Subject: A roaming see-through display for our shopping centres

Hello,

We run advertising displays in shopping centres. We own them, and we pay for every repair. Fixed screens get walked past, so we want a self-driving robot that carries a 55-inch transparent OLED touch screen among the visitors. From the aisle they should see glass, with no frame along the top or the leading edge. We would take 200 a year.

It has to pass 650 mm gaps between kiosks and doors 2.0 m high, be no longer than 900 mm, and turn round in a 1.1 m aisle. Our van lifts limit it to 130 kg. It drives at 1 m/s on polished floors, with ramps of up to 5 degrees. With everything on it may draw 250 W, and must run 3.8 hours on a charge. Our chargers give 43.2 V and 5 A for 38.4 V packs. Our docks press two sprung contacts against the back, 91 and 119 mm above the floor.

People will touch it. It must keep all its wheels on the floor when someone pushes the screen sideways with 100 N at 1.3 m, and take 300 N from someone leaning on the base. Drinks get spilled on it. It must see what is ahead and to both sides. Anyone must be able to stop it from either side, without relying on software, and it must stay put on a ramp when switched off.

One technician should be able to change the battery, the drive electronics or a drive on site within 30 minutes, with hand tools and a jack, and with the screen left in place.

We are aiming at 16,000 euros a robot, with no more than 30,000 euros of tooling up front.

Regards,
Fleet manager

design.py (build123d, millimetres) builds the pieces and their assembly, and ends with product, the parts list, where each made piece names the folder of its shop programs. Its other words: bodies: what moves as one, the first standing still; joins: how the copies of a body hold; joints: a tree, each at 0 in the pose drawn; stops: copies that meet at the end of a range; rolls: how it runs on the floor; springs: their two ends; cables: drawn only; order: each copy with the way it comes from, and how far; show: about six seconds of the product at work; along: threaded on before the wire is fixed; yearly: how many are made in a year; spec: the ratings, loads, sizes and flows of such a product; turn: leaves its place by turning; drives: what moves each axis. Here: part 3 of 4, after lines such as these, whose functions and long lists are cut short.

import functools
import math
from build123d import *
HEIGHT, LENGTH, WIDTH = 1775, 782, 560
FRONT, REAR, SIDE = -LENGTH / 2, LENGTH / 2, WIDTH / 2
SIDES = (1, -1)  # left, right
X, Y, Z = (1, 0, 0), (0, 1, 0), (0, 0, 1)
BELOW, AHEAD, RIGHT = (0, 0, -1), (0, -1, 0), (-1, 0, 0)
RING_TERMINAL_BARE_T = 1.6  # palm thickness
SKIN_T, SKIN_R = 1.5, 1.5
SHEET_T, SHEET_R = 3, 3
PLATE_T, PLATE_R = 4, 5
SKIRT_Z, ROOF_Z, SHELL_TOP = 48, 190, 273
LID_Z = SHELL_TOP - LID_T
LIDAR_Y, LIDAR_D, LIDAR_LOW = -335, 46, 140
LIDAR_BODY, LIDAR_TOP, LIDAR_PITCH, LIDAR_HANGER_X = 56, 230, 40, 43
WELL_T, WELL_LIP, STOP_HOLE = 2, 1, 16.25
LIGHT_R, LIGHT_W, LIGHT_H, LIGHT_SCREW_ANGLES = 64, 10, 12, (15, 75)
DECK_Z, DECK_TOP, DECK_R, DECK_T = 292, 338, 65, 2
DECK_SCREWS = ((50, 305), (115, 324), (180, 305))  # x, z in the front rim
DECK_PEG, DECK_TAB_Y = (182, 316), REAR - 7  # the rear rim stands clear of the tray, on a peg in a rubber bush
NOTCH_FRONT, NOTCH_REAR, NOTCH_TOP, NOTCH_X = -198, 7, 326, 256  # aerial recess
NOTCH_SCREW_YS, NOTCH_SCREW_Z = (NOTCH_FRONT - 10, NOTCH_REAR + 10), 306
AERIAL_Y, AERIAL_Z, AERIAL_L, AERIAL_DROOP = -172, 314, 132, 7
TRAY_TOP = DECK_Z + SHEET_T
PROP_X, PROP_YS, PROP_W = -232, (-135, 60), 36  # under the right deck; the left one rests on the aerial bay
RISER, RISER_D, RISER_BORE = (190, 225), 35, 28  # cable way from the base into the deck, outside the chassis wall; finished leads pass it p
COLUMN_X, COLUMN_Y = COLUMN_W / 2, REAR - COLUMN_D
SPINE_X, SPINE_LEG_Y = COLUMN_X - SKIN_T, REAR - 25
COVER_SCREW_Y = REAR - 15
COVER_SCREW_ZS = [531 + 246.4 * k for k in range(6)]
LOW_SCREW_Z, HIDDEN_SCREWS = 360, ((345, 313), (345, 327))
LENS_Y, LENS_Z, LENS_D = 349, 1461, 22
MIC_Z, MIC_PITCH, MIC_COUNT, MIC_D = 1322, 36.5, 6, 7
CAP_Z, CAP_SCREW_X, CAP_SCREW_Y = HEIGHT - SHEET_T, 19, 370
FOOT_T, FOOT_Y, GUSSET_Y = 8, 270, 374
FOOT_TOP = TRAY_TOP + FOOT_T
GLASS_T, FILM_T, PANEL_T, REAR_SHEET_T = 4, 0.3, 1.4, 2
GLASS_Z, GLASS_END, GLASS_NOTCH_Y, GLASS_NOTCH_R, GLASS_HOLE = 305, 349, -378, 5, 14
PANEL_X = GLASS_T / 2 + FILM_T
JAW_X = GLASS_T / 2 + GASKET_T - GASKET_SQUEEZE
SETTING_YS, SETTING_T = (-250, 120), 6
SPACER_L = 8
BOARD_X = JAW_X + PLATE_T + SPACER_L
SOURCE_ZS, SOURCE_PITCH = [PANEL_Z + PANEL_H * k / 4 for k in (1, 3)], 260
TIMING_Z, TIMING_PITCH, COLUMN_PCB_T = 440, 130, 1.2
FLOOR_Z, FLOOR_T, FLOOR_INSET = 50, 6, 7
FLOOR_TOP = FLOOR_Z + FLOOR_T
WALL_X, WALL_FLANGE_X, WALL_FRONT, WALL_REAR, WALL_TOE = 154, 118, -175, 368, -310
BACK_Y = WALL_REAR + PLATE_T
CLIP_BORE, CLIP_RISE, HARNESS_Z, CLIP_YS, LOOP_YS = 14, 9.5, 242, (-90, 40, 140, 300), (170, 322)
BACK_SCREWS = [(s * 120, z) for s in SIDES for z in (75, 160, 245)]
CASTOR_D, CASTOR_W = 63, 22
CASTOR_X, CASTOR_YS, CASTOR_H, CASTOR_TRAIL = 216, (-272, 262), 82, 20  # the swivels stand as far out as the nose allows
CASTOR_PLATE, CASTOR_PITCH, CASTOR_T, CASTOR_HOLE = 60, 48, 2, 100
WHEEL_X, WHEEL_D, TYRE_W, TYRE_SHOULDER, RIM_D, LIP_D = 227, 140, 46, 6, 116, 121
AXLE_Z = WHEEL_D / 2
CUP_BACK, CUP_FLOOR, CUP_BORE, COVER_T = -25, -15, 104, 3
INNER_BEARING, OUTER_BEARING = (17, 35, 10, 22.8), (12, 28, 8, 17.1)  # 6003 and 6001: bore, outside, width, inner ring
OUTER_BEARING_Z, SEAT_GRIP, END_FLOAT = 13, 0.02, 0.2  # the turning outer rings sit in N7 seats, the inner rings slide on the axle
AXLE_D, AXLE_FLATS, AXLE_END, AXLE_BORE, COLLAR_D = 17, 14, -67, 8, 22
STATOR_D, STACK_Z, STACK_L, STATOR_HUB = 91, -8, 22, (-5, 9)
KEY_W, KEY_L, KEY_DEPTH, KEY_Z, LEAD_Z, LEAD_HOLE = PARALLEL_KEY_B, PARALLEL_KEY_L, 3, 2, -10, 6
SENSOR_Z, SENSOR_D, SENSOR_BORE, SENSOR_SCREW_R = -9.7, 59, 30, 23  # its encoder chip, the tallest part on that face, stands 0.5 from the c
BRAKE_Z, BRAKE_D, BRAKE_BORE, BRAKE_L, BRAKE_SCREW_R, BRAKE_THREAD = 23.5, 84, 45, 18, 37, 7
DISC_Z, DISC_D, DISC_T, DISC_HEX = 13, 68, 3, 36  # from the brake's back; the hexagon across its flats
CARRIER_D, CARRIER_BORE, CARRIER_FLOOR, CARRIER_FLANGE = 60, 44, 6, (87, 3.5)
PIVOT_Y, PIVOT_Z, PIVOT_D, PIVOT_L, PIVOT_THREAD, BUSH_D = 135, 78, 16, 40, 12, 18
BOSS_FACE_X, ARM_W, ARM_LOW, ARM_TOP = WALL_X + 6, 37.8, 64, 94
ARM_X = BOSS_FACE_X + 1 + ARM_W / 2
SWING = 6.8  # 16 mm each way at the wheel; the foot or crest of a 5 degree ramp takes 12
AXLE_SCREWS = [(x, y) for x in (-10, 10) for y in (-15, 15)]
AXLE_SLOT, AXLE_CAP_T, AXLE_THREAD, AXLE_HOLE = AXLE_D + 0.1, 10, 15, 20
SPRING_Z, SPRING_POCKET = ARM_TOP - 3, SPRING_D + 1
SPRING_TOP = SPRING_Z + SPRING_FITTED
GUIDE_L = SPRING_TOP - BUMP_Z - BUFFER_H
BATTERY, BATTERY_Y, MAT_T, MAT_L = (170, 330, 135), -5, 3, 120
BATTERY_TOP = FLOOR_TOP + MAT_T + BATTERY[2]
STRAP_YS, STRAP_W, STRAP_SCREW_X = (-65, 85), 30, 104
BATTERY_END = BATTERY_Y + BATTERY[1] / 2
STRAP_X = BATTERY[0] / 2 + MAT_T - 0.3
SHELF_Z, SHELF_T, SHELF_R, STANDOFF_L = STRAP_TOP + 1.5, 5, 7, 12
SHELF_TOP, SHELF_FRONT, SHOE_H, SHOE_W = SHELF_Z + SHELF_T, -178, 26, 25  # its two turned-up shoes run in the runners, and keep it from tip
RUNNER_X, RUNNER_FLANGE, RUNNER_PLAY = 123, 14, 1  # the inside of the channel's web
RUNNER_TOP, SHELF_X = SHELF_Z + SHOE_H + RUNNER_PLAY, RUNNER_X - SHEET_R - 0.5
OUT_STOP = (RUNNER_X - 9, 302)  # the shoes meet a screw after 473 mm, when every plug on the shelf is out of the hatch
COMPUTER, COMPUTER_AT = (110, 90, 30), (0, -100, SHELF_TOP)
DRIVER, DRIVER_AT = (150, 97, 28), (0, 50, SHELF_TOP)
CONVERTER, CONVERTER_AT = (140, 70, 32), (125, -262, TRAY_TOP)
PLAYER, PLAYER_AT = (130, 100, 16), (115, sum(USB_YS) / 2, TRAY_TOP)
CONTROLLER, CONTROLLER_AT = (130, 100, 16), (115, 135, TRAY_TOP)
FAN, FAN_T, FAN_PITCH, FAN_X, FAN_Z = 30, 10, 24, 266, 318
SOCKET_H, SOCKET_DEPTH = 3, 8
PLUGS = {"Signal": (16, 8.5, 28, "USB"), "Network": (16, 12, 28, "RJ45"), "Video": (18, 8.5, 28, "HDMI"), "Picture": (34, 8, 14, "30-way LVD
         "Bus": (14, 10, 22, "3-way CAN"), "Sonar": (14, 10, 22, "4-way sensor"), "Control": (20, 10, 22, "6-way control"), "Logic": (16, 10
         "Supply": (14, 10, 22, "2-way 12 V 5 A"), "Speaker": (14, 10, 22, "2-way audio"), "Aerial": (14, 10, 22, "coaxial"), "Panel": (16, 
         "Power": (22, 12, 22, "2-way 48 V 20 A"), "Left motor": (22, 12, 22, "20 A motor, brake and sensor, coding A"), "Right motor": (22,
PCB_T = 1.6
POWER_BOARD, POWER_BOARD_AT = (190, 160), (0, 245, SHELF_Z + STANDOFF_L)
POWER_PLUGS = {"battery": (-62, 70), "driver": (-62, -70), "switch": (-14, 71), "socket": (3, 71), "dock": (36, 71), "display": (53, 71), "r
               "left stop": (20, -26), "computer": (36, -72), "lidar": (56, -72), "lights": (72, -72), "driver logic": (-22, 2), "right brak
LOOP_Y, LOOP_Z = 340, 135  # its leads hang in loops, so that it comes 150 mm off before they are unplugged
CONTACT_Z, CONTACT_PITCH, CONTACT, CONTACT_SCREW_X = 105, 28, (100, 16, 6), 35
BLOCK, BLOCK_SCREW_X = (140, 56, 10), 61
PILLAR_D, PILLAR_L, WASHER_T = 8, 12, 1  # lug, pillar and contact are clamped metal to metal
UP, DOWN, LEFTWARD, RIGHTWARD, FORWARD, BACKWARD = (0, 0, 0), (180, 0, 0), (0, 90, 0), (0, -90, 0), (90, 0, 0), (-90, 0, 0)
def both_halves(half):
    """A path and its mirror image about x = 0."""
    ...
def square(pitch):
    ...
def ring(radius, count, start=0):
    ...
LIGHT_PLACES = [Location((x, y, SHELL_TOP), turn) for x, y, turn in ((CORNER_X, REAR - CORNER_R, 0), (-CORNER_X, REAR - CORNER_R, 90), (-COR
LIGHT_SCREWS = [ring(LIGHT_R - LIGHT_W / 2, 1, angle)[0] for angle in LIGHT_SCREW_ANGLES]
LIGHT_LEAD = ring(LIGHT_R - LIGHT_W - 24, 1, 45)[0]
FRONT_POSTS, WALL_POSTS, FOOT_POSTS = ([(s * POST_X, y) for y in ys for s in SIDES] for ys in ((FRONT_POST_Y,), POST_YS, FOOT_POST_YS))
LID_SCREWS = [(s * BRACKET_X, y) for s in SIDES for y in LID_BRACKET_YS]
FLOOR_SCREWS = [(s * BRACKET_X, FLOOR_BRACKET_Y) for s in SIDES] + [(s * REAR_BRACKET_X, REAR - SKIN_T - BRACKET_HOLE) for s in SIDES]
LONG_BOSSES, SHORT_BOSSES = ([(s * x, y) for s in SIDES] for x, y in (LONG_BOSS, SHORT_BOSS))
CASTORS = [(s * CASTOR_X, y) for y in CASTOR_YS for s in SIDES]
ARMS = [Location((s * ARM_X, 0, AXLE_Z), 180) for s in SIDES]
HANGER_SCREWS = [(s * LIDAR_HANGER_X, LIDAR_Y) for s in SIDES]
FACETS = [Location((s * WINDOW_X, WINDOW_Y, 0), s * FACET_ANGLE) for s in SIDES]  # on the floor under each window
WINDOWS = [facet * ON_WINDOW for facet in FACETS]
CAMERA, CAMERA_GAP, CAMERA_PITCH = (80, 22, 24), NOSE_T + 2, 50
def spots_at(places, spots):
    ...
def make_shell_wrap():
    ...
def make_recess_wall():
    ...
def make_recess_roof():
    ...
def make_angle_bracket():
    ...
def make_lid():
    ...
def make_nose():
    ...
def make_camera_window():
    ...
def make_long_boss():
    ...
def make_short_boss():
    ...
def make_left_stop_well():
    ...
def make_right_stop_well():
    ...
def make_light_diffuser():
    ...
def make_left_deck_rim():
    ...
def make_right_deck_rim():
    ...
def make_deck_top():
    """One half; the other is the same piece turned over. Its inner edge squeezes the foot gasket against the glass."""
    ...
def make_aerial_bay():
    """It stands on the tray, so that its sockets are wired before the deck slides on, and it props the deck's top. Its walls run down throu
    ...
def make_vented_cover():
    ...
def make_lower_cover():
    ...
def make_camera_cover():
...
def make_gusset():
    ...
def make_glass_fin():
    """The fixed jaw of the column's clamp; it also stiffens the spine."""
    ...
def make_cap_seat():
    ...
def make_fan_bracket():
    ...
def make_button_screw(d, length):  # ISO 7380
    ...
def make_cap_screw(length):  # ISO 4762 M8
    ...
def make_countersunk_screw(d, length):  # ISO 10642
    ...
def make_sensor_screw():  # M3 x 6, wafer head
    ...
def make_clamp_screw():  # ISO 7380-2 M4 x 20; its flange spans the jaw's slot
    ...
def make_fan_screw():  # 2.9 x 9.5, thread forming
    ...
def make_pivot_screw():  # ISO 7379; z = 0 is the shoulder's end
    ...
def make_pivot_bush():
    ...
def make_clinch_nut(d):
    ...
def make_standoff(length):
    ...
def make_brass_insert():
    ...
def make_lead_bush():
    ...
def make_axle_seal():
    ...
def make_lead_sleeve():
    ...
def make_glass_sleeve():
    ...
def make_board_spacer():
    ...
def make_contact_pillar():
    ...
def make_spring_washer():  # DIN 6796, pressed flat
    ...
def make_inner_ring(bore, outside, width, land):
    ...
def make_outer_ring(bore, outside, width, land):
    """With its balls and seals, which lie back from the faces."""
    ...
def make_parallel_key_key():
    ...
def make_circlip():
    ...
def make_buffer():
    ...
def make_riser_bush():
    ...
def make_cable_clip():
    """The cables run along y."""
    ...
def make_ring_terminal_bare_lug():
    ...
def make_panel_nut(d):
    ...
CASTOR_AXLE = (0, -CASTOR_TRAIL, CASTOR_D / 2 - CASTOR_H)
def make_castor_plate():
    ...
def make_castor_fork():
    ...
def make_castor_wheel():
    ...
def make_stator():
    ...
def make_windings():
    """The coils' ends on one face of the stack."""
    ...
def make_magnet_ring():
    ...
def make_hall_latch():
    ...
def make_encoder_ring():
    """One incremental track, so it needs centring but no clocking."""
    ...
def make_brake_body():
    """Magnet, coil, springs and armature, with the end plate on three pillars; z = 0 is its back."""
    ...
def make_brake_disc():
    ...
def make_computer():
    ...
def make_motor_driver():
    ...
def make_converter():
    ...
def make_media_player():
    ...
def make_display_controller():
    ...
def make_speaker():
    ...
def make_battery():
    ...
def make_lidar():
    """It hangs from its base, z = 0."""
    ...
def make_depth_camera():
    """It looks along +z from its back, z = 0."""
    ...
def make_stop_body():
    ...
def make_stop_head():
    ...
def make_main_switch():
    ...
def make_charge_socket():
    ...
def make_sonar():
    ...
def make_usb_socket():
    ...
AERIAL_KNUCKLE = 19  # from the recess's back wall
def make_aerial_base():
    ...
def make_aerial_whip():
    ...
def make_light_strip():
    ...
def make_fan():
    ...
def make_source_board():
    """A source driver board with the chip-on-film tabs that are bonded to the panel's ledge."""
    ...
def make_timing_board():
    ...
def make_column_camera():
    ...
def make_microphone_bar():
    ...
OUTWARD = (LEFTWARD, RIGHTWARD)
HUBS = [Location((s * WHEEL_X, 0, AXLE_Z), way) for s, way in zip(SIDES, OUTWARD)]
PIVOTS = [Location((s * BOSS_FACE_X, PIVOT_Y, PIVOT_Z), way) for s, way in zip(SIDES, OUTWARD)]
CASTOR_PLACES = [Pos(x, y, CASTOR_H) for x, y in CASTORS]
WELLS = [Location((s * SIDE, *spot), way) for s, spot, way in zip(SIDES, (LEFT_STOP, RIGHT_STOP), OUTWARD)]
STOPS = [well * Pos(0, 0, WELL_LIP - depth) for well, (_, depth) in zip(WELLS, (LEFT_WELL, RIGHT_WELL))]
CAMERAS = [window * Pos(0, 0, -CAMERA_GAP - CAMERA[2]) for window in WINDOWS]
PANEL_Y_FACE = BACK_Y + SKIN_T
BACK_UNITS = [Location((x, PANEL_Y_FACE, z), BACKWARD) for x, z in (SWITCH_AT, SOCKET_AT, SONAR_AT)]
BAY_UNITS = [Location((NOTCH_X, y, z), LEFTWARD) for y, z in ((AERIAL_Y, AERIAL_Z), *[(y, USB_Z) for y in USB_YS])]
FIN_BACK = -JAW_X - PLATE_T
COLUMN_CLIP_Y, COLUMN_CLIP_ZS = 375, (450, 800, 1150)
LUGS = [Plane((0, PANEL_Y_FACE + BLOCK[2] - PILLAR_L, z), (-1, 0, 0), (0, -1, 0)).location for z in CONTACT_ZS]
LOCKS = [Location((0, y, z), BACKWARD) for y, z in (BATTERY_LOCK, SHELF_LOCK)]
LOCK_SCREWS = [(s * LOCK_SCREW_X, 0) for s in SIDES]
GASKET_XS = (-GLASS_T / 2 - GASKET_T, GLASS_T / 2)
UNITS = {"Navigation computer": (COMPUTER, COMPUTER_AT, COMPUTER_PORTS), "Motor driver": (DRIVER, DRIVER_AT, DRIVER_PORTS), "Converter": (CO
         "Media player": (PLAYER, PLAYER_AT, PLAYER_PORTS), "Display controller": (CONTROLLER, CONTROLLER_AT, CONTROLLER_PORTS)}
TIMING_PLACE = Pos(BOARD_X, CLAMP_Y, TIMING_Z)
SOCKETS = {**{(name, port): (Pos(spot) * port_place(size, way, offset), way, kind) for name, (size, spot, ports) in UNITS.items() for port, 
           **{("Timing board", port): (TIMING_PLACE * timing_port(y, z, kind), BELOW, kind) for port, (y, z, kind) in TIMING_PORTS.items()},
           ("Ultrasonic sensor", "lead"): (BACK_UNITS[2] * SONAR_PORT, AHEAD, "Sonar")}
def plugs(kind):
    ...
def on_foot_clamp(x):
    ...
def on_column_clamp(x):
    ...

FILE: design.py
def at(spots, z, part, way=UP):
    return [Location((x, y, z), way) * part for x, y in spots]


def across(x, spots, part, way=LEFTWARD):
    return [Location((x, y, z), way) * part for y, z in spots]


def along(y, spots, part, way=BACKWARD):
    return [Location((x, y, z), way) * part for x, z in spots]


def on(places, part, spots=((0, 0),), z=0, way=UP):
    return [place * Location((x, y, z), way) * part for place in places for x, y in spots]


if __name__ == "__main__":
    bracket, m3, short_m3 = make_angle_bracket(), make_button_screw(3, 6), make_button_screw(3, 5)
    assembly = Compound(children=[
        Pos(0, 0, FLOOR_Z) * make_floor_plate(),  # Floor plate-1
        Pos() * make_left_wall(),  # Left wall-1
        Pos() * make_right_wall(),  # Right wall-1
        Pos(0, BATTERY_Y - BATTERY[1] / 2, 0) * make_bulkhead(),  # Bulkhead-1
        Pos(0, BACK_Y, 0) * make_rear_frame(),  # Rear frame-1
        *[Location((0, 0, (SHELF_Z + RUNNER_TOP) / 2), (0, turn, 0)) * make_runner() for turn in (0, 180)],  # Runner
        *at(CASTORS, FLOOR_TOP, make_castor_bridge()),  # Castor bridge
        *on(PIVOTS, make_pivot_boss(), z=WALL_X - BOSS_FACE_X),  # Pivot boss
        *[Location((s * ARM_X, 0, SPRING_TOP), 90 - 90 * s) * make_spring_bracket() for s in SIDES],  # Spring bracket
        *at(WALL_POSTS + FOOT_POSTS, LID_Z - PLATE_T, make_clinch_nut(8), DOWN),  # Post nut
        *on(CASTOR_PLACES, make_clinch_nut(6), square(CASTOR_PITCH), PLATE_T),  # Castor nut
        *[lock * Rot(0, 0, 90 - 90 * s) * make_lock_lug() for s in SIDES for lock in LOCKS],  # Lock lug
        *[Location((s * (WALL_X - PLATE_T), y, HARNESS_Z), way) * make_cable_clip() for s, way in zip(SIDES, OUTWARD[::-1]) for y in CLIP_YS],  # Cable clip
        *on(CASTOR_PLACES, make_castor_plate()),  # Castor plate
        *on(CASTOR_PLACES, make_castor_fork()),  # Castor fork
        *on(CASTOR_PLACES, make_castor_wheel(), [CASTOR_AXLE[:2]], CASTOR_AXLE[2], LEFTWARD),  # Castor wheel
        *on(CASTOR_PLACES, make_button_screw(6, 12), square(CASTOR_PITCH), -CASTOR_T, DOWN),  # Castor screw
        *on(ARMS, make_droop_plate(), z=FLOOR_Z - FLOOR_T - AXLE_Z),  # Droop plate
        *at(DROOP_SCREWS, FLOOR_Z - FLOOR_T, make_countersunk_screw(4, 12), DOWN),  # Droop screw
        *at(BUFFERS, FLOOR_Z, make_buffer()),  # Buffer
        *on(ARMS, make_buffer(), z=SPRING_TOP - GUIDE_L - AXLE_Z, way=DOWN),  # Buffer
        *on(ARMS, make_swing_arm()),  # Swing arm
        *[pivot * Location((0, 0, z), way) * make_pivot_bush() for pivot in PIVOTS for z, way in ((1, DOWN), (1 + ARM_W, UP))],  # Pivot bush
        *on(PIVOTS, make_pivot_screw()),  # Pivot screw
        *on(ARMS, make_axle_cap(), z=-AXLE_FLATS / 2),  # Axle cap
        *on(ARMS, make_button_screw(6, 20), AXLE_SCREWS, -AXLE_FLATS / 2 - AXLE_CAP_T, DOWN),  # Axle screw
        *on(ARMS, make_wheel_spring(), z=SPRING_Z - AXLE_Z),  # Wheel spring
        *on(ARMS, make_spring_guide(), z=SPRING_TOP - AXLE_Z),  # Spring guide
        *on(ARMS, make_button_screw(6, 12), z=SPRING_TOP + PLATE_T - AXLE_Z),  # Guide screw
        *on(HUBS, make_axle()),  # Axle
        *on(HUBS, make_parallel_key_key(), [(AXLE_D / 2 - KEY_DEPTH, 0)], KEY_Z, LEFTWARD),  # Stator key
        *on(HUBS, make_axle_seal(), z=AXLE_END, way=DOWN),  # Axle seal
        *on(HUBS, make_lead_sleeve(), z=LEAD_Z, way=RIGHTWARD),  # Lead sleeve
        *on(HUBS, make_stator()),  # Stator

        *[hub * Location((0, 0, z), way) * make_windings() for hub in HUBS for z, way in ((STACK_Z, DOWN), (STACK_Z + STACK_L, UP))],  # Windings
        *[hub * place * make_hall_latch() for hub in HUBS for place in HALL_PLACES],  # Hall latch
        *on(HUBS, make_circlip(), z=STATOR_HUB[1]),  # Circlip
        *on(HUBS, make_sensor_board(), z=SENSOR_Z, way=DOWN),  # Sensor board
        *on(HUBS, make_sensor_screw(), ring(SENSOR_SCREW_R, 3), SENSOR_Z - PCB_T, DOWN),  # Sensor screw
        *on(HUBS, make_brake_carrier()),  # Brake carrier
        *on(HUBS, make_button_screw(4, 12), CARRIER_SCREWS, STATOR_HUB[0], DOWN),  # Carrier screw
        *on(HUBS, make_brake_body(), z=BRAKE_Z),  # Brake body
        *on(HUBS, make_brake_disc(), z=BRAKE_Z + DISC_Z),  # Brake disc
        *on(HUBS, make_countersunk_screw(4, 8), BRAKE_SCREWS, BRAKE_Z - CARRIER_FLANGE[1], DOWN),  # Brake screw
        *on(HUBS, make_inner_ring(*INNER_BEARING), z=CUP_BACK),  # Cup bearing inner
        *on(HUBS, make_outer_ring(*INNER_BEARING), z=CUP_BACK),  # Cup bearing outer
        *on(HUBS, make_inner_ring(*OUTER_BEARING), z=OUTER_BEARING_Z),  # Cover bearing inner
        *on(HUBS, make_outer_ring(*OUTER_BEARING), z=OUTER_BEARING_Z),  # Cover bearing outer
        *on(HUBS, make_rotor_cup()),  # Rotor cup
        *on(HUBS, make_magnet_ring(), z=RING_SEAT_Z),  # Magnet ring
        *on(HUBS, make_encoder_ring(), z=CUP_FLOOR),  # Encoder ring
        *on(HUBS, make_tyre()),  # Tyre
        *on(HUBS, make_hub_cover()),  # Hub cover
        *on(HUBS, make_button_screw(3, 10), HUB_HOLES, TYRE_W / 2 + COVER_T),  # Hub screw
        *[Pos(0, y, z) * make_battery_pad() for z in (FLOOR_TOP, BATTERY_TOP) for y in STRAP_YS],  # Battery pad
        *[Location((s * STRAP_X, y, BATTERY_TOP - 4 - MAT_L / 2), way) * make_battery_pad() for s, way in zip(SIDES, OUTWARD[::-1]) for y in STRAP_YS],  # Battery pad
        LOCKS[0] * Pos(0, 0, -MAT_T) * make_battery_pad(),  # Battery pad-9
        Pos(0, BATTERY_Y, FLOOR_TOP + MAT_T) * make_battery(),  # Battery-1
        *at([(0, y) for y in STRAP_YS], FLOOR_TOP, make_battery_strap()),  # Battery strap
        *at(STRAP_SCREWS, FLOOR_TOP + SHEET_T, make_button_screw(5, 8)),  # Strap screw
        LOCKS[0] * make_battery_stop(),  # Battery stop-1
        *on(LOCKS[:1], make_button_screw(5, 10), LOCK_SCREWS, PLATE_T),  # Battery screw
        Pos(0, 0, SHELF_Z) * make_shelf(),  # Shelf-1
        *on(LOCKS[1:], make_button_screw(5, 10), LOCK_SCREWS, SHELF_T),  # Shelf screw
        *at(both_halves([OUT_STOP]), RUNNER_TOP + SHEET_T, make_button_screw(4, 12)),  # Runner screw
        *at(BOARD_POSTS, SHELF_Z, make_standoff(STANDOFF_L)),  # Shelf standoff
        Pos(POWER_BOARD_AT) * make_power_board(),  # Power board-1
        *at(BOARD_POSTS, POWER_BOARD_AT[2] + PCB_T, m3),  # Power board screw
        Pos(COMPUTER_AT) * make_computer(),  # Navigation computer-1
        Pos(DRIVER_AT) * make_motor_driver(),  # Motor driver-1
        *at(SHELF_UNIT_SCREWS, SHELF_TOP + 2, m3),  # Unit screw
        *on(FACETS, make_camera_bracket()),  # Camera bracket
        *on(CAMERAS, make_depth_camera()),  # Depth camera
        *on(CAMERAS, make_button_screw(3, 10), [(s * CAMERA_PITCH / 2, 0) for s in SIDES], -PLATE_T, DOWN),  # Camera screw
        Pos(0, BACK_Y, 0) * make_back_panel(),  # Back panel-1
        *along(PANEL_Y_FACE, BACK_SCREWS, make_button_screw(4, 6)),  # Back screw
        BACK_UNITS[0] * make_main_switch(),  # Main switch-1
        BACK_UNITS[1] * make_charge_socket(),  # Charge socket-1
        BACK_UNITS[2] * make_sonar(),  # Ultrasonic sensor-1
        *on(BACK_UNITS, make_panel_nut(20), z=-SKIN_T),  # Panel nut
        *along(PANEL_Y_FACE, [(0, CONTACT_Z)], make_contact_block()),  # Contact block-1
        *along(BACK_Y, [(s * BLOCK_SCREW_X, CONTACT_Z) for s in SIDES], make_button_screw(4, 10), FORWARD),  # Block screw
        *along(PANEL_Y_FACE + BLOCK[2], [(0, z) for z in CONTACT_ZS], make_dock_contact()),  # Dock contact
        *on(LUGS, make_contact_pillar()),  # Contact pillar
        *on(LUGS, make_ring_terminal_bare_lug()),  # Ring terminal
        *on(LUGS, make_spring_washer(), z=RING_TERMINAL_BARE_T),  # Spring washer
        *on(LUGS, make_button_screw(4, 20), z=RING_TERMINAL_BARE_T + WASHER_T),  # Terminal screw
        *along(PANEL_Y_FACE, [(s * CONTACT_SCREW_X, z) for z in CONTACT_ZS for s in SIDES], make_button_screw(4, 16), FORWARD),  # Contact screw
        Pos() * make_nose(),  # Nose-1
        *on(WINDOWS, make_camera_window()),  # Camera window
        *at(LONG_BOSSES, FLOOR_TOP, make_long_boss()),  # Long boss
        *at(SHORT_BOSSES, FLOOR_TOP, make_short_boss()),  # Short boss
        *at(LONG_BOSSES + SHORT_BOSSES, FLOOR_TOP, make_brass_insert(), DOWN),  # Brass insert
        *at(LONG_BOSSES + SHORT_BOSSES, FLOOR_Z, make_button_screw(4, 12), DOWN),  # Nose screw
        Pos() * make_shell_wrap(),  # Shell wrap-1
        Pos() * make_recess_wall(),  # Recess wall-1
        Pos(0, 0, ROOF_Z) * make_recess_roof(),  # Recess roof-1
        *[Location((x, y, LID_Z), DOWN) * Rot(0, 0, 0 if x > 0 else 180) * bracket for x, y in LID_SCREWS],  # Angle bracket
        *[Location((x, y, FLOOR_TOP), turn) * bracket for (x, y), turn in zip(FLOOR_SCREWS, (0, 180, 90, 90))],  # Angle bracket
        *at(UNDER_SCREWS, FLOOR_Z, make_button_screw(4, 10), DOWN),  # Floor screw
        WELLS[0] * make_left_stop_well(),  # Left stop well-1
        WELLS[1] * make_right_stop_well(),  # Right stop well-1
        *on(STOPS, make_stop_body()),  # Stop button body
        *on(STOPS, make_stop_head()),  # Stop button head
        *on(STOPS, make_panel_nut(16), z=-WELL_T),  # Stop button nut
        Pos(0, 0, LID_Z) * make_lid(),  # Lid-1
        *at(LID_SCREWS, SHELL_TOP, make_countersunk_screw(4, 10)),  # Lid screw
        *at(FRONT_POSTS, LID_Z, make_clinch_nut(8), DOWN),  # Post nut
        Pos(0, LIDAR_Y, LIDAR_TOP) * make_lidar_hanger(),  # Lidar hanger-1
        Pos(0, LIDAR_Y, LIDAR_TOP) * make_lidar(),  # Lidar-1
        *on([Pos(0, LIDAR_Y, LIDAR_TOP)], m3, square(LIDAR_PITCH), SKIN_T),  # Lidar screw
        *at(HANGER_SCREWS, ROOF_Z + SKIN_T, make_clinch_nut(3)),  # Roof nut
        *at(HANGER_SCREWS, ROOF_Z - SKIN_T, m3, DOWN),  # Hanger screw
        *on(LIGHT_PLACES, make_light_diffuser()),  # Light diffuser
        *on(LIGHT_PLACES, make_light_strip()),  # LED strip
        *on(LIGHT_PLACES, make_lead_bush(), [LIGHT_LEAD]),  # Lead bush
        *on(LIGHT_PLACES, make_button_screw(3, 16), LIGHT_SCREWS, LIGHT_H),  # Light screw
        *at(FRONT_POSTS + WALL_POSTS + FOOT_POSTS, SHELL_TOP, make_deck_post()),  # Deck post
        Pos() * make_deck_tray(),  # Deck tray-1
        Pos() * make_glass_angle(),  # Glass angle-1
        *at([(PROP_X, y) for y in PROP_YS], TRAY_TOP, make_deck_prop()),  # Deck prop
        *[Pos(*RISER, z) * make_riser_bush() for z in (SHELL_TOP, TRAY_TOP)],  # Riser bush
        *along(DECK_TAB_Y, both_halves([DECK_PEG]), make_lead_bush()),  # Lead bush
        *at(FRONT_POSTS + WALL_POSTS, TRAY_TOP, make_cap_screw(40)),  # Post screw
        Pos(0, 0, TRAY_TOP) * make_column_foot(),  # Column foot-1
        *at(FOOT_POSTS, FOOT_TOP, make_cap_screw(50)),  # Foot screw
        Pos() * make_spine(),  # Spine-1
        Pos(-JAW_X, 0, 0) * make_glass_fin(),  # Glass fin-1
        *[Location((s * SPINE_X, GUSSET_Y + PLATE_T / 2, FOOT_TOP), 90 - 90 * s) * make_gusset() for s in SIDES],  # Gusset
        Pos(0, 0, CAP_Z - PLATE_T) * make_cap_seat(),  # Cap seat-1
        *[Location((FIN_BACK, COLUMN_CLIP_Y, z), (90, -90, 0)) * make_cable_clip() for z in COLUMN_CLIP_ZS],  # Cable clip
        *[Plane((0, y, (TRAY_TOP + GLASS_Z) / 2), (0, 1, 0), (1, 0, 0)).location * make_setting_block() for y in SETTING_YS],  # Setting block
        *[Pos(x, 0, 0) * make_foot_gasket() for x in GASKET_XS],  # Foot gasket
        *[on_column_clamp(x) * make_column_gasket() for x in GASKET_XS],  # Column gasket
        Pos() * make_cover_glass(),  # Cover glass-1
        Pos(GLASS_T / 2, 0, 0) * make_touch_film(),  # Touch film-1
        Pos(PANEL_X, 0, 0) * make_oled_panel(),  # OLED panel-1
        Pos(GLASS_T / 2, 0, 0) * make_edge_seal(),  # Edge seal-1
        Pos(PANEL_X + PANEL_T, 0, 0) * make_rear_sheet(),  # Rear sheet-1
        *across(-JAW_X, FOOT_CLAMPS + COLUMN_CLAMPS, make_glass_sleeve()),  # Glass sleeve
        on_foot_clamp(JAW_X) * make_foot_bar(),  # Foot bar-1
        on_column_clamp(JAW_X) * make_column_bar(),  # Column bar-1
        *across(FIN_BACK, FOOT_CLAMPS + COLUMN_CLAMPS, make_clamp_screw(), RIGHTWARD),  # Clamp screw
        *across(JAW_X, TIMING_SCREWS, make_standoff(PLATE_T + SPACER_L)),  # Column standoff
        *across(JAW_X + PLATE_T, SOURCE_SCREWS, make_board_spacer()),  # Board spacer
        *[Pos(0, 0, z) * make_source_board() for z in SOURCE_ZS],  # Source board
        *across(BOARD_X + COLUMN_PCB_T, SOURCE_SCREWS, make_button_screw(3, 12)),  # Spacer screw
        TIMING_PLACE * make_timing_board(),  # Timing board-1
        *across(BOARD_X + COLUMN_PCB_T, TIMING_SCREWS, m3),  # Board screw
        Location((FIN_BACK, LENS_Y, LENS_Z), RIGHTWARD) * make_column_camera(),  # Column camera-1
        Location((FIN_BACK, LENS_Y, MIC_Z), RIGHTWARD) * make_microphone_bar(),  # Microphone bar-1
        *across(FIN_BACK - 2, [(LENS_Y, z) for z in SENSOR_SCREW_ZS], m3, RIGHTWARD),  # Module screw
        Pos(PLAYER_AT) * make_media_player(),  # Media player-1
        Pos(CONTROLLER_AT) * make_display_controller(),  # Display controller-1
        Pos(CONVERTER_AT) * make_converter(),  # Converter-1
        *plugs("Signal"),  # Signal plug
        *plugs("Network"),  # Network plug
        *plugs("Video"),  # Video plug
        *plugs("Picture"),  # Picture plug
        *plugs("Bus"),  # Bus plug
        *plugs("Sonar"),  # Sonar plug
        *plugs("Control"),  # Control plug
        *plugs("Logic"),  # Logic plug
        *plugs("Supply"),  # Supply plug
        *plugs("Speaker"),  # Speaker plug
        *plugs("Aerial"),  # Aerial plug
        *plugs("Panel"),  # Panel plug
        *plugs("Power"),  # Power plug
        *plugs("Left motor"),  # Left motor plug
        *plugs("Right motor"),  # Right motor plug
        *[Location(spot, 90) * make_speaker() for spot in SPEAKERS],  # Speaker
        *at(DECK_UNIT_SCREWS, TRAY_TOP + 2, short_m3),  # Deck unit screw
        Pos() * make_fan_bracket(),  # Fan bracket-1
        *at(FAN_FEET, TRAY_TOP + SKIN_T, short_m3),  # Deck unit screw
        *across(FAN_X, [(y, FAN_Z) for y in FAN_YS], make_fan()),  # Fan
        *across(FAN_X - SKIN_T, FAN_SCREWS, make_fan_screw(), RIGHTWARD),  # Fan screw
        Pos() * make_vented_cover(),  # Vented cover-1
        Pos() * make_lower_cover(),  # Lower cover-1
        Pos() * make_camera_cover(),  # Camera cover-1
        *across(COLUMN_X, [(COVER_SCREW_Y, z) for z in COVER_SCREW_ZS] + list(HIDDEN_SCREWS), m3),  # Cover screw
        *across(-COLUMN_X, [(COVER_SCREW_Y, z) for z in (LOW_SCREW_Z, *COVER_SCREW_ZS)], m3, RIGHTWARD),  # Cover screw
        Pos(0, 0, CAP_Z) * make_column_cap(),  # Column cap-1
        *at([(s * CAP_SCREW_X, CAP_SCREW_Y) for s in SIDES], HEIGHT, make_countersunk_screw(3, 8)),  # Cap screw
        Pos() * make_left_deck_rim(),  # Left deck rim-1
        Pos() * make_right_deck_rim(),  # Right deck rim-1
        *[Location((0, 0, DECK_TOP - DECK_T / 2), (0, turn, 0)) * make_deck_top() for turn in (0, 180)],  # Deck top
        *along(FRONT, both_halves(list(DECK_SCREWS)), m3, FORWARD),  # Rim screw
        *along(REAR - SKIN_T, both_halves([DECK_PEG]), make_clinch_nut(4), FORWARD),  # Peg nut
        *along(REAR, both_halves([DECK_PEG]), make_button_screw(4, 12)),  # Peg screw
        Pos() * make_aerial_bay(),  # Aerial bay-1
        *across(SIDE - 2 * SKIN_T, [(y, NOTCH_SCREW_Z) for y in NOTCH_SCREW_YS], make_clinch_nut(3), RIGHTWARD),  # Bay nut
        *across(SIDE, [(y, NOTCH_SCREW_Z) for y in NOTCH_SCREW_YS], m3),  # Bay screw
        BAY_UNITS[0] * make_aerial_base(),  # Aerial base-1
        Location((NOTCH_X + AERIAL_KNUCKLE, AERIAL_Y, AERIAL_Z), (-90 - AERIAL_DROOP, 0, 0)) * make_aerial_whip(),  # Aerial whip-1
        *on(BAY_UNITS[:1], make_panel_nut(6.35), z=-SKIN_T),  # Aerial nut-1
        *on(BAY_UNITS[1:], make_usb_socket()),  # USB socket
        *on(BAY_UNITS[1:], make_panel_nut(14), z=-SKIN_T),  # USB nut
    ])


# Lists for the product
def copies(name, first, last=None):
    """Names of copies: the first so many, or those from first to last."""
    return [f"{name}-{k}" for k in (range(first, last + 1) if last else range(1, first + 1))]


def share(name, each, k):
    """The copies that belong to the k-th of several like sub-assemblies."""
    return copies(name, each * (k - 1) + 1, each * k)


def made(material, finish, *names):
    return {name: {"folder": name.lower().replace(" ", "_"), "material": material, "finish": finish} for name in names}


def standard(size, *names, **more):
    return {name: {"bought": size, **more} for name in names}


def unit(name, material, finish, grams, *threads, **more):
    return {"bought": name, "material": material, "finish": finish, "grams": grams, **({"threads": list(threads)} if threads else {}), **more}


def thread(d, pitch, start, end, spot=(0, 0), male=False):
    return {"male": male, "d": d, "pitch": pitch, "from": [*spot, start], "to": [*spot, end]}


def joined(how, host, guests):
    return [[guest, host, how] for guest in guests]


def put(names, way=None, travel=40):
    return {"put": [names] if isinstance(names, str) else names, **({"from": list(way), "travel": travel} if way else {})}


def group(name, *steps):
    return {"group": name, "steps": list(steps)}


def lead(d, finish, *corners, bodies=()):
    """A cable along straight runs, with bends of a little over three diameters' radius; bodies: what its first corners ride on."""
    spots, bodies = [Vector(c) for c in corners], [*bodies, *["frame"] * len(corners)]
    runs = [(b - a).normalized() for a, b in zip(spots, spots[1:])]
    through = [(bodies[0], spots[0], runs[0])]
    for k in range(1, len(runs)):
        reach = 3.3 * d * math.tan(math.radians(runs[k - 1].get_angle(runs[k])) / 2)
        through += [(bodies[k], spots[k] - runs[k - 1] * reach, runs[k - 1]), (bodies[k], spots[k] + runs[k] * reach, runs[k])]
    through.append((bodies[len(runs)], spots[-1], runs[-1]))
    return {"d": d, "finish": finish, "through": [[body, list(spot), list(way)] for body, spot, way in through]}


def pair(d, colour, *corners, plus=-1):
    """Both leads of a load, side by side; plus: the side in x of the coloured one."""
    return [lead(d, finish, *[Vector(c) + Vector(0.8 * plus, 0.6, 0.6) * s * d for c in corners]) for s, finish in zip(SIDES, (colour, BLACK))]


def plug(name, level):
    """From a socket on the power board up to the level at which its cable runs. Mated, an XT60 stands 26 high, an XH 10 and the others 17 to 22."""
    x, y = POWER_BOARD_AT[0] + POWER_PLUGS[name][0], POWER_BOARD_AT[1] + POWER_PLUGS[name][1]
    return [(x, y, POWER_BOARD_AT[2] + PCB_T), (x, y, level)]


def into(name, port, level=None, room=14):
    """Straight into a unit's plug from so much room away; from a level, the cable first comes down."""
    place, _, kind = SOCKETS[name, port]
    knee, end = (tuple((place * Pos(0, 0, PLUGS[kind][2] + reach)).position) for reach in (room, 0))
    return [*([(*knee[:2], level)] if level else []), knee, end]


computer, driver, converter, player, controller, timing = (functools.partial(into, name) for name in (*UNITS, "Timing board"))


def riser(dx, dy, level):
    """Over the runner, out through the left wall's window, where the cable hangs lowest, and up into the deck."""
    x, y = RISER[0] + dx, RISER[1] + dy
    return [(RUNNER_X - 22, y, 238), (RUNNER_X + 2, y, 238), (WALL_X - 4, y, 212), (x, y, 212), (x, y, level)]


def service_loop(spot, behind, down_x, up_x, name, level):
    """From a unit on the back panel down behind the shelf, and up again to its plug at the board's rear edge."""
    x, z = spot
    return [(x, PANEL_Y_FACE - behind, z), (x, LOOP_Y, z), (down_x, LOOP_Y, z), (down_x, LOOP_Y, LOOP_Z), (up_x, LOOP_Y, LOOP_Z), (up_x, LOOP_Y, level), *plug(name, level)[::-1]]


def under_glass(x, y):
    """From x across the centre line, in the gap between the glass clamp and the column's foot."""
    return [(x, y, TRAY_TOP + 5), (32, y, TRAY_TOP + 5)]


LANES = {"motor": (2.5, -2.5, 22), "camera": (-3, -2.5, 0), "lidar": (-2.8, 2.6, 8), "stop": (3.2, 2.8, 5), "lights": (-0.6, 4.8, 0)}  # outward and up from a clip's middle; aft at the loop


def harness(s, lane, start, end, rising_from=None):
    """Aft through the clips on a wall, then forward to a socket on the shelf: this loop unrolls until the socket is out of the hatch."""
    (outward, up, aft), (end_x, end_y, level) = LANES[lane], end[0]
    x, z, turn = s * (WALL_X - PLATE_T - CLIP_RISE + outward), HARNESS_Z + up, LOOP_YS[end_y > 0] + aft
    return [*([(x, start, rising_from)] if rising_from else []), (x, start, z), (x, turn, z), (end_x, turn, level), *end]


def light_lead(k):
    """A strip's own two wires: they pass the lid's bush bare, and below it each is crimped into a contact of the lights' 8-way plug."""
    x, y = spots_at(LIGHT_PLACES[k:k + 1], [LIGHT_LEAD])[0]
    s, strip, end = math.copysign(1, x), spots_at(LIGHT_PLACES[k:k + 1], ring(LIGHT_R - LIGHT_W - 2, 1, 45))[0], plug("lights", 241)[::-1]
    way = [(x, y, 215), (s * 175, 265, 215), *harness(s, "lights", 265, end, 215)] if y > 0 else [(x, y, 246), *harness(s, "lights", -215, end)]
    return pair(1.2, "red rubber", (*strip, SHELL_TOP + 8), (x, y, SHELL_TOP + 8), *way)


WHITE, BLACK, CHASSIS = "white paint", "black rubber", "dark grey paint"
STEEL, SKIN_STEEL, ALUMINIUM = "mild steel S235", "steel DC01", "aluminium 6061-T6"
SCREEN = "55-inch transparent OLED touch laminate, 1920 x 1080, 10 points, 4 mm toughened cover glass, source boards bonded on, 24 V 130 W"
MOTOR = "frameless outer-rotor brushless motor 104 x 22, 36 V, 5 N m, 12 N m peak, 150 W, three Hall latches in its slots"
BRAKE = "flat spring-applied holding brake 84 x 18, 6 N m, 24 V 8 W, disc with a 36 mm hexagon bore"
CASTOR = "swivel castor, top plate 60 x 60, 63 x 22 polyurethane, 20 mm trail, 70 kg"
STOP = "emergency stop button, 16 mm panel hole, 30 mm head, twist release, 2 NC, 3 A"
AERIAL = "hinged 2.4 GHz aerial with SMA bulkhead"
HANDS = ("left", "right")
CORNERS = ("front left", "front right", "rear left", "rear right")


def strap_pads(k):
    return [f"Battery pad-{k + 2 * n}" for n in (1, 2, 3)]


PLUG_COPIES = {socket: f"{kind} plug-{k}" for kind in PLUGS for k, socket in enumerate((socket for socket in SOCKETS if SOCKETS[socket][2] == kind), 1)}


def plug_steps(*units):
    """The plugs of these units go in, side by side."""
    sides = {way: [copy for socket, copy in PLUG_COPIES.items() if socket[0] in units and SOCKETS[socket][1] == way] for way in (X, Y, RIGHT, AHEAD, BELOW)}
    return [put(names, way, SOCKET_DEPTH + 4) for way, names in sides.items() if names]


def drive_steps(k, s):
    """One hub motor is built, clamped to its arm, and hung in the chassis from below; the arm is then pushed up against its spring, and the droop plate screwed on.
    The motor's lead comes with a plug on its outer end only: its bare end goes through the finished cup's bearing, then through seal and sleeve, and is soldered to board, phases and brake.
    The cup then slides along the lead onto the axle."""
    out, inward, hand = (s, 0, 0), (-s, 0, 0), HANDS[k - 1]
    return [
        group(f"{hand} brake", put([f"Brake body-{k}", f"Brake disc-{k}"]), put(f"Brake carrier-{k}", inward), put(share("Brake screw", 3, k), inward)),
        group(f"{hand} stator", put([f"Stator-{k}", *share("Windings", 2, k), *share("Hall latch", 3, k)]), put(f"@{hand} brake", out), put(share("Carrier screw", 3, k), inward),
              put(f"Sensor board-{k}", inward), put(share("Sensor screw", 3, k), inward)),
        group(f"{hand} cup", put(f"Rotor cup-{k}"), put(f"Tyre-{k}", out, 60), put([f"Cup bearing inner-{k}", f"Cup bearing outer-{k}"], out, 60), put(f"Encoder ring-{k}", out, 60),
              put(f"Magnet ring-{k}", out, 60)),
        group(f"{hand} axle", put(f"Axle-{k}"), put(f"Axle seal-{k}", inward), put(f"Lead sleeve-{k}", (0, 0, s)), put(f"Stator key-{k}", (0, 0, -s)), put(f"@{hand} stator", out, 60), put(f"Circlip-{k}", out, 60)),
        group(f"{hand} cover", put(f"Hub cover-{k}"), put([f"Cover bearing inner-{k}", f"Cover bearing outer-{k}"], inward)),
        group(f"{hand} motor", put(f"@{hand} cup"), put(f"@{hand} axle", out, 110), put(f"@{hand} cover", out), put(share("Hub screw", 6, k), out)),
        group(f"{hand} drive", put(f"Swing arm-{k}"), put(f"Pivot bush-{2 * k - 1}", inward), put(f"Pivot bush-{2 * k}", out), put(f"@{hand} motor", BELOW, 120), put(f"Axle cap-{k}", BELOW, 80),
              put(share("Axle screw", 4, k), BELOW)),
        group(f"{hand} guide", put(f"Spring guide-{k}"), put(f"Buffer-{k + 2}", BELOW)), put(f"@{hand} guide", BELOW, 130), put(f"Guide screw-{k}", Z),
        put(f"Wheel spring-{k}", BELOW, 130), put(f"@{hand} drive", BELOW, 120), put(f"Pivot screw-{k}", out, 90),
        group(f"{hand} droop stop", put(f"Droop plate-{k}"), put(f"Buffer-{k}", Z)), put(f"@{hand} droop stop", BELOW), put(share("Droop screw", 2, k), BELOW)]


product = {
    "name": "Mobile transparent OLED advertising robot",
    "yearly": 200,
    "pieces": {
        **made(STEEL, CHASSIS, "Floor plate", "Left wall", "Right wall", "Bulkhead", "Rear frame", "Runner", "Castor bridge", "Pivot boss", "Spring bracket", "Lock lug"),
        **made(STEEL, WHITE, "Angle bracket", "Deck tray", "Deck prop", "Glass angle", "Column foot", "Spine", "Glass fin", "Gusset", "Cap seat", "Column cap"),
        **made(SKIN_STEEL, WHITE, "Shell wrap", "Recess wall", "Recess roof", "Back panel", "Left deck rim", "Right deck rim", "Deck top", "Aerial bay", "Vented cover", "Lower cover", "Camera cover"),
        **made(STEEL, "zinc steel", "Droop plate", "Axle cap", "Battery strap", "Battery stop", "Camera bracket", "Foot bar", "Column bar"),
        **made(SKIN_STEEL, "zinc steel", "Lidar hanger", "Fan bracket"),
        **made("free-cutting steel 11SMnPb30", "blackened steel", "Deck post"),
        **made("steel C45", "blackened steel", "Axle"),

        **made("spring steel", "blackened steel", "Wheel spring"),
        **made(ALUMINIUM, WHITE, "Lid"),
        **made(ALUMINIUM, "aluminium", "Swing arm", "Spring guide", "Brake carrier"),
        **made("aluminium 5052-H32", "aluminium", "Shelf"),
        **made(ALUMINIUM, "black paint", "Rotor cup", "Hub cover"),
        **made("rubber NR", BLACK, "Tyre"),
        **made("rubber EPDM", BLACK, "Setting block"),
        **made("foam", BLACK, "Battery pad"),  # faced with a slippery film
        **made("foam", "dark grey rubber", "Foot gasket", "Column gasket"),
        **made("ABS", "white plastic", "Nose", "Long boss", "Short boss", "Left stop well", "Right stop well"),
        **made("acrylic", "black plastic", "Camera window"),  # a grade that passes infrared
        **made("acrylic", "#e6f1fb plastic", "Light diffuser"),
        **made("acetal (POM)", "black plastic", "Contact block"),
        **made("brass C260", "nickel", "Dock contact"),
        **made("FR4", "green", "Power board", "Sensor board"),
        # Screws of motors, suspension, castors, battery, posts and glass clamps go in with medium thread-locker.
        **standard("ISO7380 M3x5", "Deck unit screw"),
        **standard("ISO7380 M3x6", "Unit screw", "Power board screw", "Lidar screw", "Hanger screw", "Board screw", "Module screw"),
        **standard("ISO7380 M3x6", "Cover screw", "Rim screw", "Bay screw", finish="zinc steel"),
        **standard("ISO7380 M3x10", "Hub screw", "Camera screw"),
        **standard("ISO7380 M3x12", "Spacer screw"),
        **standard("ISO7380 M3x16", "Light screw"),
        **standard("ISO7380 M4x6", "Back screw"),
        **standard("ISO7380 M4x10", "Floor screw", "Block screw"),
        **standard("ISO7380 M4x12", "Nose screw", "Carrier screw", "Runner screw"),
        **standard("ISO7380 M4x12", "Peg screw", finish="zinc steel"),
        **standard("ISO7380 M4x16", "Contact screw"),
        **standard("ISO7380 M4x20", "Terminal screw"),
        **standard("ISO7380 M5x8", "Strap screw"),
        **standard("ISO7380 M5x10", "Battery screw", "Shelf screw"),
        **standard("ISO7380 M6x12", "Castor screw", "Guide screw"),
        **standard("ISO7380 M6x20", "Axle screw"),
        **standard("ISO4762 M8x40", "Post screw"),
        **standard("ISO4762 M8x50", "Foot screw"),
        **standard("ISO10642 M3x8", "Cap screw", finish="zinc steel"),
        **standard("ISO10642 M4x8", "Brake screw"),
        **standard("ISO10642 M4x10", "Lid screw"),
        **standard("ISO10642 M4x12", "Droop screw"),
        **standard("TAPPING 2.9x9.5", "Fan screw"),
        **standard("CLINCH M3", "Bay nut", "Roof nut"),
        **standard("CLINCH M4", "Peg nut"),
        **standard("CLINCH M6", "Castor nut"),
        **standard("STANDOFF M3x12", "Shelf standoff", "Column standoff"),
        **standard("INSERT M4x8", "Brass insert"),
        **standard("BEARING 6003", "Cup bearing inner", "Cup bearing outer"),
        **standard("BEARING 6001", "Cover bearing inner", "Cover bearing outer"),
        "Sensor screw": unit("wafer-head socket screw M3 x 6, head 6 x 1", "zinc steel", "zinc steel", 0.5, thread(3, 0.5, 0, -6, male=True)),
        "Clamp screw": unit("flanged button head screw M4 x 20, ISO 7380-2", "zinc steel", "zinc steel", 2.5, thread(4, 0.7, 0, -20, male=True)),
        "Spring washer": unit("conical spring washer DIN 6796 M4, 9 x 4.3 x 1", "spring steel", "zinc steel", 0.4),
        "Contact pillar": unit("brass spacer 8 x 4.3 x 12, tinned", "brass", "tin", 3.6),
        **{f"{kind} plug": unit(f"keyed plug of a lead, {what}", "pa66", "black plastic", 6) for kind, (*_, what) in PLUGS.items()},
        "Board spacer": unit("round spacer M3 x 8, bore 3.2, outside 6, nylon", "pa66", "white plastic", 0.2),
        "Ring terminal": unit("bare ring terminal 2.5 mm2, M4", "copper, tinned", "tin", 1.2),
        "Cable clip": unit("self-adhesive cable clip for a 14 mm bundle", "pa66", "white plastic", 1.1),
        "Post nut": unit("self-clinching nut M8", "zinc steel", "zinc steel", 3.5, thread(8, 1.25, 5.5, -1.4)),
        "Pivot screw": unit("shoulder screw 16 x 40, M12, ISO 7379, 12.9", "alloy steel 12.9", "blackened steel", 108, thread(12, 1.75, -4, -18, male=True)),
        "Pivot bush": unit("flanged plain bush 16 x 18 x 12, flange 24, plastic", "filled pa6 with solid lubricant", "dark grey plastic", 1.2),
        "Buffer": unit("rubber buffer 20 x 10 with M6 x 6 stud", "rubber", BLACK, 9, thread(6, 1, 0, -FLOOR_T, male=True)),
        "Stator key": unit("parallel key DIN6885 A 5 x 5 x 12, steel C45", "steel C45", "bright steel", 2.14),
        "Circlip": unit("shaft circlip DIN 471 17 x 1, groove 16.2 x 1.1", "spring steel", "blackened steel", 0.8, flexible=True),
        "Glass sleeve": unit("nylon spacer 10 x 4.3 x 7.5", "pa6", "white plastic", 0.5),
        "Riser bush": unit("push-in cable bush 35 x 28, 7 mm long", "rubber", BLACK, 4.5),
        "Lead sleeve": unit("cable sleeve 6 x 4.6, 7 mm long", "rubber", BLACK, 0.1),
        "Lead bush": unit("push-in cable bush 8 x 4, 6 mm long", "rubber", BLACK, 0.5),
        "Axle seal": unit("push-in cable seal 8 x 6, 10 mm long", "rubber", BLACK, 0.5),
        "Castor plate": unit(CASTOR, "zinc steel", "blackened steel", 95),
        "Castor fork": unit(CASTOR, "zinc steel", "blackened steel", 110),
        "Castor wheel": unit(CASTOR, "polyurethane", BLACK, 65),
        "Stator": unit(MOTOR, "electrical steel", "steel", 780, *[thread(3, 0.5, SENSOR_Z, STATOR_WEB, spot) for spot in ring(SENSOR_SCREW_R, 3)]),
        "Windings": unit(MOTOR, "copper", "copper", 75),
        "Hall latch": unit(MOTOR, "epoxy", "black plastic", 0.1),
        "Magnet ring": unit(MOTOR, "neodymium magnets in a steel ring", "nickel", 330),
        "Brake body": unit(BRAKE, "steel", "zinc steel", 440, *[thread(4, 0.7, 0, BRAKE_THREAD, spot) for spot in BRAKE_SCREWS]),
        "Brake disc": unit(BRAKE, "friction lining", "dark grey plastic", 16),
        "Encoder ring": unit("magnetic code ring 52 x 40 x 2, 72 poles", "bonded ferrite", "black ferrite", 6.5),
        "Battery": unit("LiFePO4 battery 12S, 38.4 V 32 Ah, with protection board and thermistor", "cells in an ABS case", "#27508c plastic", 12000),
        "Navigation computer": unit("navigation computer with gyroscope and radio, 12 V 15 W", "aluminium", "black paint", 420),
        "Motor driver": unit("two-channel servo driver for hub motors, 24 to 48 V, 15 A a channel, 30 A peak, with logic supply and enable inputs and two 24 V brake outputs", "aluminium", "black paint", 480),
        "Converter": unit("DC-DC converter, 30 to 60 V in, 24 V 200 W out", "aluminium", "aluminium", 600),
        "Media player": unit("Android media board in a case, quad core, with audio amplifier, 12 V 12 W", "aluminium", "black paint", 260),
        "Display controller": unit("OLED display controller with HDMI input, LVDS and 12 V outputs, 24 V 8 W", "aluminium", "aluminium", 280),
        "Speaker": unit("boxed loudspeaker, 8 ohm 10 W", "abs", "black plastic", 130),
        "Fan": unit("DC axial fan 30 x 10, 12 V 1 W", "pbt", "black plastic", 8),
        "Lidar": unit("single-plane lidar, 905 nm, 270 degrees, 25 m, 12 V 3 W", "pc", "black plastic", 190, *[thread(3, 0.5, 0, -7, spot) for spot in square(LIDAR_PITCH)]),
        "Depth camera": unit("depth camera, 79 x 63 degrees, USB 5 V 2 W", "aluminium", "black paint", 60, *[thread(3, 0.5, 0, 7, (s * CAMERA_PITCH / 2, 0)) for s in SIDES]),
        "Column camera": unit("4K camera module, USB 5 V 1 W", "abs", "black plastic", 25),
        "Microphone bar": unit("six-microphone array, USB 5 V 0.5 W", "abs", "black plastic", 45),
        "Ultrasonic sensor": unit("ultrasonic range sensor M20 with socket, 5 V 0.1 W", "abs", "black plastic", 15, thread(20, 1, 0, -12, male=True)),
        "Main switch": unit("round rocker switch M20, 48 V DC 10 A", "pa66", "black plastic", 14, thread(20, 1, 0, -12, male=True)),
        "Charge socket": unit("round charging socket M20, 3 pins, 10 A", "zinc alloy", "nickel", 20, thread(20, 1, 0, -12, male=True)),
        "Panel nut": unit("panel nut M20 x 1", "brass", "nickel", 4, thread(20, 1, 0, -3)),
        "Stop button body": unit(STOP, "pa6", "black plastic", 10, thread(16, 1, -0.5, -9.5, male=True)),
        "Stop button head": unit(STOP, "pa6", "red plastic", 6),
        "Stop button nut": unit("panel nut M16 x 1", "pa6", "grey plastic", 1.5, thread(16, 1, 0, -3)),
        "USB socket": unit("panel USB socket M14", "brass", "nickel", 9, thread(14, 1, 0, -10, male=True)),
        "USB nut": unit("panel nut M14 x 1", "brass", "nickel", 3, thread(14, 1, 0, -3)),
        "Aerial base": unit(AERIAL, "brass", "dark grey plastic", 9, thread(6.35, 0.706, 0, -10, male=True)),
        "Aerial whip": unit(AERIAL, "tpe", "white plastic", 8),
        "Aerial nut": unit("SMA bulkhead nut 1/4-36", "brass", "brass", 1, thread(6.35, 0.706, 0, -3)),
        "LED strip": unit("self-adhesive blue LED strip, 12 V 1 W", "flexible circuit", "#6fb8ff plastic", 3),
        "Cover glass": unit(SCREEN, "toughened glass", "clear", 10860),
        "Touch film": unit(SCREEN, "pet", "clear", 340),
        "OLED panel": unit(SCREEN, "glass", "clear", 2880),
        "Edge seal": unit(SCREEN, "glass and sealant", "#55585c plastic", 120),
        "Rear sheet": unit(SCREEN, "toughened glass", "clear", 4330),
        "Source board": unit(SCREEN, "FR4", "green", 60),
        "Timing board": unit("OLED timing and touch board, 24 V 5 W", "FR4", "green", 45),
    },
    "bodies": {
        "frame": ["Floor plate-1"],
        **{f"{hand} arm": [f"{name}-{k}" for name in ("Swing arm", "Axle cap", "Axle", "Axle seal", "Lead sleeve", "Stator key", "Stator", "Circlip", "Sensor board", "Brake carrier", "Brake body", "Cup bearing inner", "Cover bearing inner")]
           + share("Pivot bush", 2, k) + share("Axle screw", 4, k) + share("Windings", 2, k) + [copy for name in ("Hall latch", "Sensor screw", "Carrier screw", "Brake screw") for copy in share(name, 3, k)]
           for k, hand in enumerate(HANDS, 1)},
        **{f"{hand} wheel": [f"{name}-{k}" for name in ("Rotor cup", "Hub cover", "Tyre", "Magnet ring", "Encoder ring", "Brake disc", "Cup bearing outer", "Cover bearing outer")] + share("Hub screw", 6, k)
           for k, hand in enumerate(HANDS, 1)},
        **{f"{corner} {part}": [f"Castor {part}-{k}"] for k, corner in enumerate(CORNERS, 1) for part in ("fork", "wheel")},
        **{f"{hand} stop": [f"Stop button head-{k}"] for k, hand in enumerate(HANDS, 1)},
    },
    "joins": [
        # MIG welds of chassis, deck frame and column; TIG welds, ground flush, of shell and deck
        *joined("weld", "Floor plate-1", ["Left wall-1", "Right wall-1", "Bulkhead-1", "Rear frame-1", *copies("Castor bridge", 4)]),
        *joined("weld", "Left wall-1", ["Bulkhead-1", "Rear frame-1", "Pivot boss-1", "Spring bracket-1", *share("Lock lug", 2, 1)]),
        *joined("weld", "Right wall-1", ["Bulkhead-1", "Rear frame-1", "Pivot boss-2", "Spring bracket-2", *share("Lock lug", 2, 2)]),
        *[join for host in ("Bulkhead-1", "Rear frame-1") for join in joined("weld", host, copies("Runner", 2))],
        *joined("weld", "Shell wrap-1", ["Recess wall-1", "Recess roof-1", *copies("Angle bracket", 10)]),
        ["Recess roof-1", "Recess wall-1", "weld"], ["Deck top-1", "Left deck rim-1", "weld"], ["Deck top-2", "Right deck rim-1", "weld"],
        *joined("weld", "Deck tray-1", ["Glass angle-1", "Aerial bay-1", *copies("Deck prop", 2)]),
        *joined("weld", "Column foot-1", ["Spine-1", "Glass fin-1", *copies("Gusset", 2)]),
        *joined("weld", "Spine-1", ["Glass fin-1", "Cap seat-1", *copies("Gusset", 2)]),
        *[[f"Post nut-{k}", ("Left wall-1", "Right wall-1")[(k - 1) % 2], "press"] for k in range(1, 9)],
        *joined("press", "Lid-1", copies("Post nut", 9, 10) + copies("Lead bush", 4) + ["Riser bush-1"]),
        *[join for k in range(1, 5) for join in joined("press", f"Castor bridge-{k}", share("Castor nut", 4, k))],
        *joined("press", "Shelf-1", copies("Shelf standoff", 6)),
        *joined("press", "Column bar-1", copies("Column standoff", 2)),
        *joined("press", "Aerial bay-1", copies("Bay nut", 2)),
        ["Peg nut-1", "Left deck rim-1", "press"], ["Peg nut-2", "Right deck rim-1", "press"],
        *[[copy, f"{name}-1", "press"] for (name, _), copy in PLUG_COPIES.items()],  # gripped by their sprung contacts and drawn size on size
        *joined("press", "Recess roof-1", copies("Roof nut", 2)),
        *[[insert, boss, "press"] for insert, boss in zip(copies("Brass insert", 4), copies("Long boss", 2) + copies("Short boss", 2))],  # knurled and melted in
        *[join for k in (1, 2) for join in (
            *joined("press", f"Swing arm-{k}", share("Pivot bush", 2, k)),  # sold 0.1 oversize and drawn as fitted
            *joined("press", f"Axle-{k}", [f"Axle seal-{k}", f"Lead sleeve-{k}"]),
            [f"Cup bearing outer-{k}", f"Rotor cup-{k}", "press"], [f"Cover bearing outer-{k}", f"Hub cover-{k}", "press"],
            *joined("glue", f"Rotor cup-{k}", [f"Magnet ring-{k}", f"Encoder ring-{k}", f"Tyre-{k}"]))],
        *joined("glue", "Nose-1", copies("Long boss", 2) + copies("Short boss", 2) + copies("Camera window", 2)),
        *joined("glue", "Shell wrap-1", ["Left stop well-1", "Right stop well-1"]),  # a soft bead, which is cut to change a button
        *[join for k, host in enumerate(("Left wall-1", "Right wall-1"), 1) for join in joined("glue", host, share("Cable clip", 4, k))],
        *joined("glue", "Glass fin-1", copies("Cable clip", 9, 11)),
        *[[f"LED strip-{k}", f"Light diffuser-{k}", "glue"] for k in range(1, 5)],
        *joined("glue", "Floor plate-1", copies("Battery pad", 2)),
        *[join for k in (1, 2) for join in joined("glue", f"Battery strap-{k}", strap_pads(k))],
        ["Battery pad-9", "Battery stop-1", "glue"],
        *joined("press", "Deck tray-1", ["Riser bush-2", *copies("Lead bush", 5, 6)]),
        *joined("glue", "Deck tray-1", copies("Setting block", 2)),
        *joined("glue", "Cover glass-1", copies("Foot gasket", 2) + copies("Column gasket", 2)), ["Foot gasket-2", "Foot bar-1", "glue"], ["Column gasket-2", "Column bar-1", "glue"],
    ],
    "joints": [
        # Each wheel rises 16 mm over a bump and drops 16 mm into a dip.
        *[{"name": f"{hand} suspension", "type": "hinge", "on": "frame", "moves": f"{hand} arm", "at": [s * ARM_X, PIVOT_Y, PIVOT_Z], "axis": RIGHT, "range": [-SWING, SWING]} for hand, s in zip(HANDS, SIDES)],
        *[{"name": f"{hand} wheel", "type": "hinge", "on": f"{hand} arm", "moves": f"{hand} wheel", "at": [s * WHEEL_X, 0, AXLE_Z], "axis": X} for hand, s in zip(HANDS, SIDES)],
        *[{"name": f"{corner} swivel", "type": "hinge", "on": "frame", "moves": f"{corner} fork", "at": [x, y, CASTOR_H], "axis": Z} for corner, (x, y) in zip(CORNERS, CASTORS)],
        *[{"name": f"{corner} castor", "type": "hinge", "on": f"{corner} fork", "moves": f"{corner} wheel", "at": [x, y - CASTOR_TRAIL, CASTOR_D / 2], "axis": X} for corner, (x, y) in zip(CORNERS, CASTORS)],
        # A pushed button latches inside its unit and is let go by a twist; only the push is a joint
        *[{"name": f"{hand} stop", "type": "slide", "on": "frame", "moves": f"{hand} stop", "at": list(stop.position), "axis": [-s, 0, 0], "range": [0, 4]} for hand, s, stop in zip(HANDS, SIDES, STOPS)],
    ],
    "stops": [{"joint": f"{hand} suspension", "at": angle, "between": [f"Swing arm-{k}", buffer]} for k, hand in enumerate(HANDS, 1) for angle, buffer in ((-SWING, f"Buffer-{k}"), (SWING, f"Buffer-{k + 2}"))],
    "springs": [{"copy": f"Wheel spring-{k}", "from": ["frame", [s * ARM_X, 0, SPRING_TOP]], "to": [f"{hand} arm", [s * ARM_X, 0, SPRING_Z]]} for k, (hand, s) in enumerate(zip(HANDS, SIDES), 1)],
    # Direct drive: 820 degrees a second is 1 m/s. The driver gathers speed at 0.5 m/s2 (0.1 up a ramp), slows at 1 m/s2, and backs only slowly, onto its dock.
    "drives": [{"joint": f"{hand} wheel", "by": [f"Stator-{k}", f"Magnet ring-{k}"], "rated": 5, "peak": 12, "speed": 820, "brake": True} for k, hand in enumerate(HANDS, 1)],
    # It also steers, and turns on the spot, by the difference between its wheels' speeds
    "rolls": {"along": AHEAD, "wheels": [[f"{hand} wheel", f"Tyre-{k}"] for k, hand in enumerate(HANDS, 1)] + [[f"{corner} castor", f"Castor wheel-{k}"] for k, corner in enumerate(CORNERS, 1)]},
    # Rails
    #   38.4 V battery, 32 Ah, 25 A peak: XT60 to the power board. Charged at 43.2 V 5 A from the socket or the dock contacts, each behind its diodes and bleed resistor, through fuse F3, 7.5 A.
    #   38.4 V drives, 16 A peak: fuse F1, 20 A, and the DC relays K1 and K2 in series, 20 A 200 V each, to the motor driver; 12 A peak in each motor's phases (1 N m/A).
    #   38.4 V logic, 6 A: fuse F2, 10 A, and the main switch to the 12 V regulator, the 24 V converter and, by fuse F4, 1 A, the driver's logic. All fuses are rated 58 V or more.
    #   24 V, 7 A: converter to display controller, which feeds timing board, source boards and panel, and gives 12 V to media player and fans, each by a lead of its own.
    #   24 V, 0.7 A: the driver makes it from the drives' rail for the two brakes, which therefore close whenever K1 or K2 opens.
    #   12 V, 2.4 A: power board to navigation computer, lidar, corner lights and the relays' coils.
    #   5 V: from the driver to Hall latches and encoders; from the computer to depth cameras and ultrasonic sensor; from the player to camera, microphones and touch.
    # Drives and inputs
    #   Each motor: its channel of the driver, by one lead with three phases, the sensor board's seven cores and the brake's two. The driver obeys the computer over CAN.
    #   Each stop button has one contact above and one below all relay coils, each with a two-core lead. When any opens, or the supply fails, the driver's enable falls,
    #   K1 and K2 cut the drives and the brakes' coils, and K4 and K5 short each motor's phases through the taps on its plug. No software takes part.
    #   K3 holds the coils on. Once it has dropped, only a new start pulse, which the operator gives on the screen, closes the relays; a welded K1 or K2 blocks it and is reported.
    #   The charger's plug bridges the socket's third pin to minus, live or not: Q4 then opens the coils' return as a stop button does, and the computer is told.
    # media player by HDMI to display controller, and on by a shielded LVDS lead of ten pairs to the timing board, whose ribbons reach the source boards.
    #   Lidar, depth cameras and ultrasonic sensor: navigation computer. Speakers, aerial and USB sockets: media player. A sheathed cable holds both leads of its load.
    "cables": [
        *pair(3.6, "red rubber", *[(POWER_PLUGS["battery"][0], y, z) for y, z in ((BATTERY_END + 6, 159), (358, 159), (358, 252))], *plug("battery", 252)[::-1], plus=1),
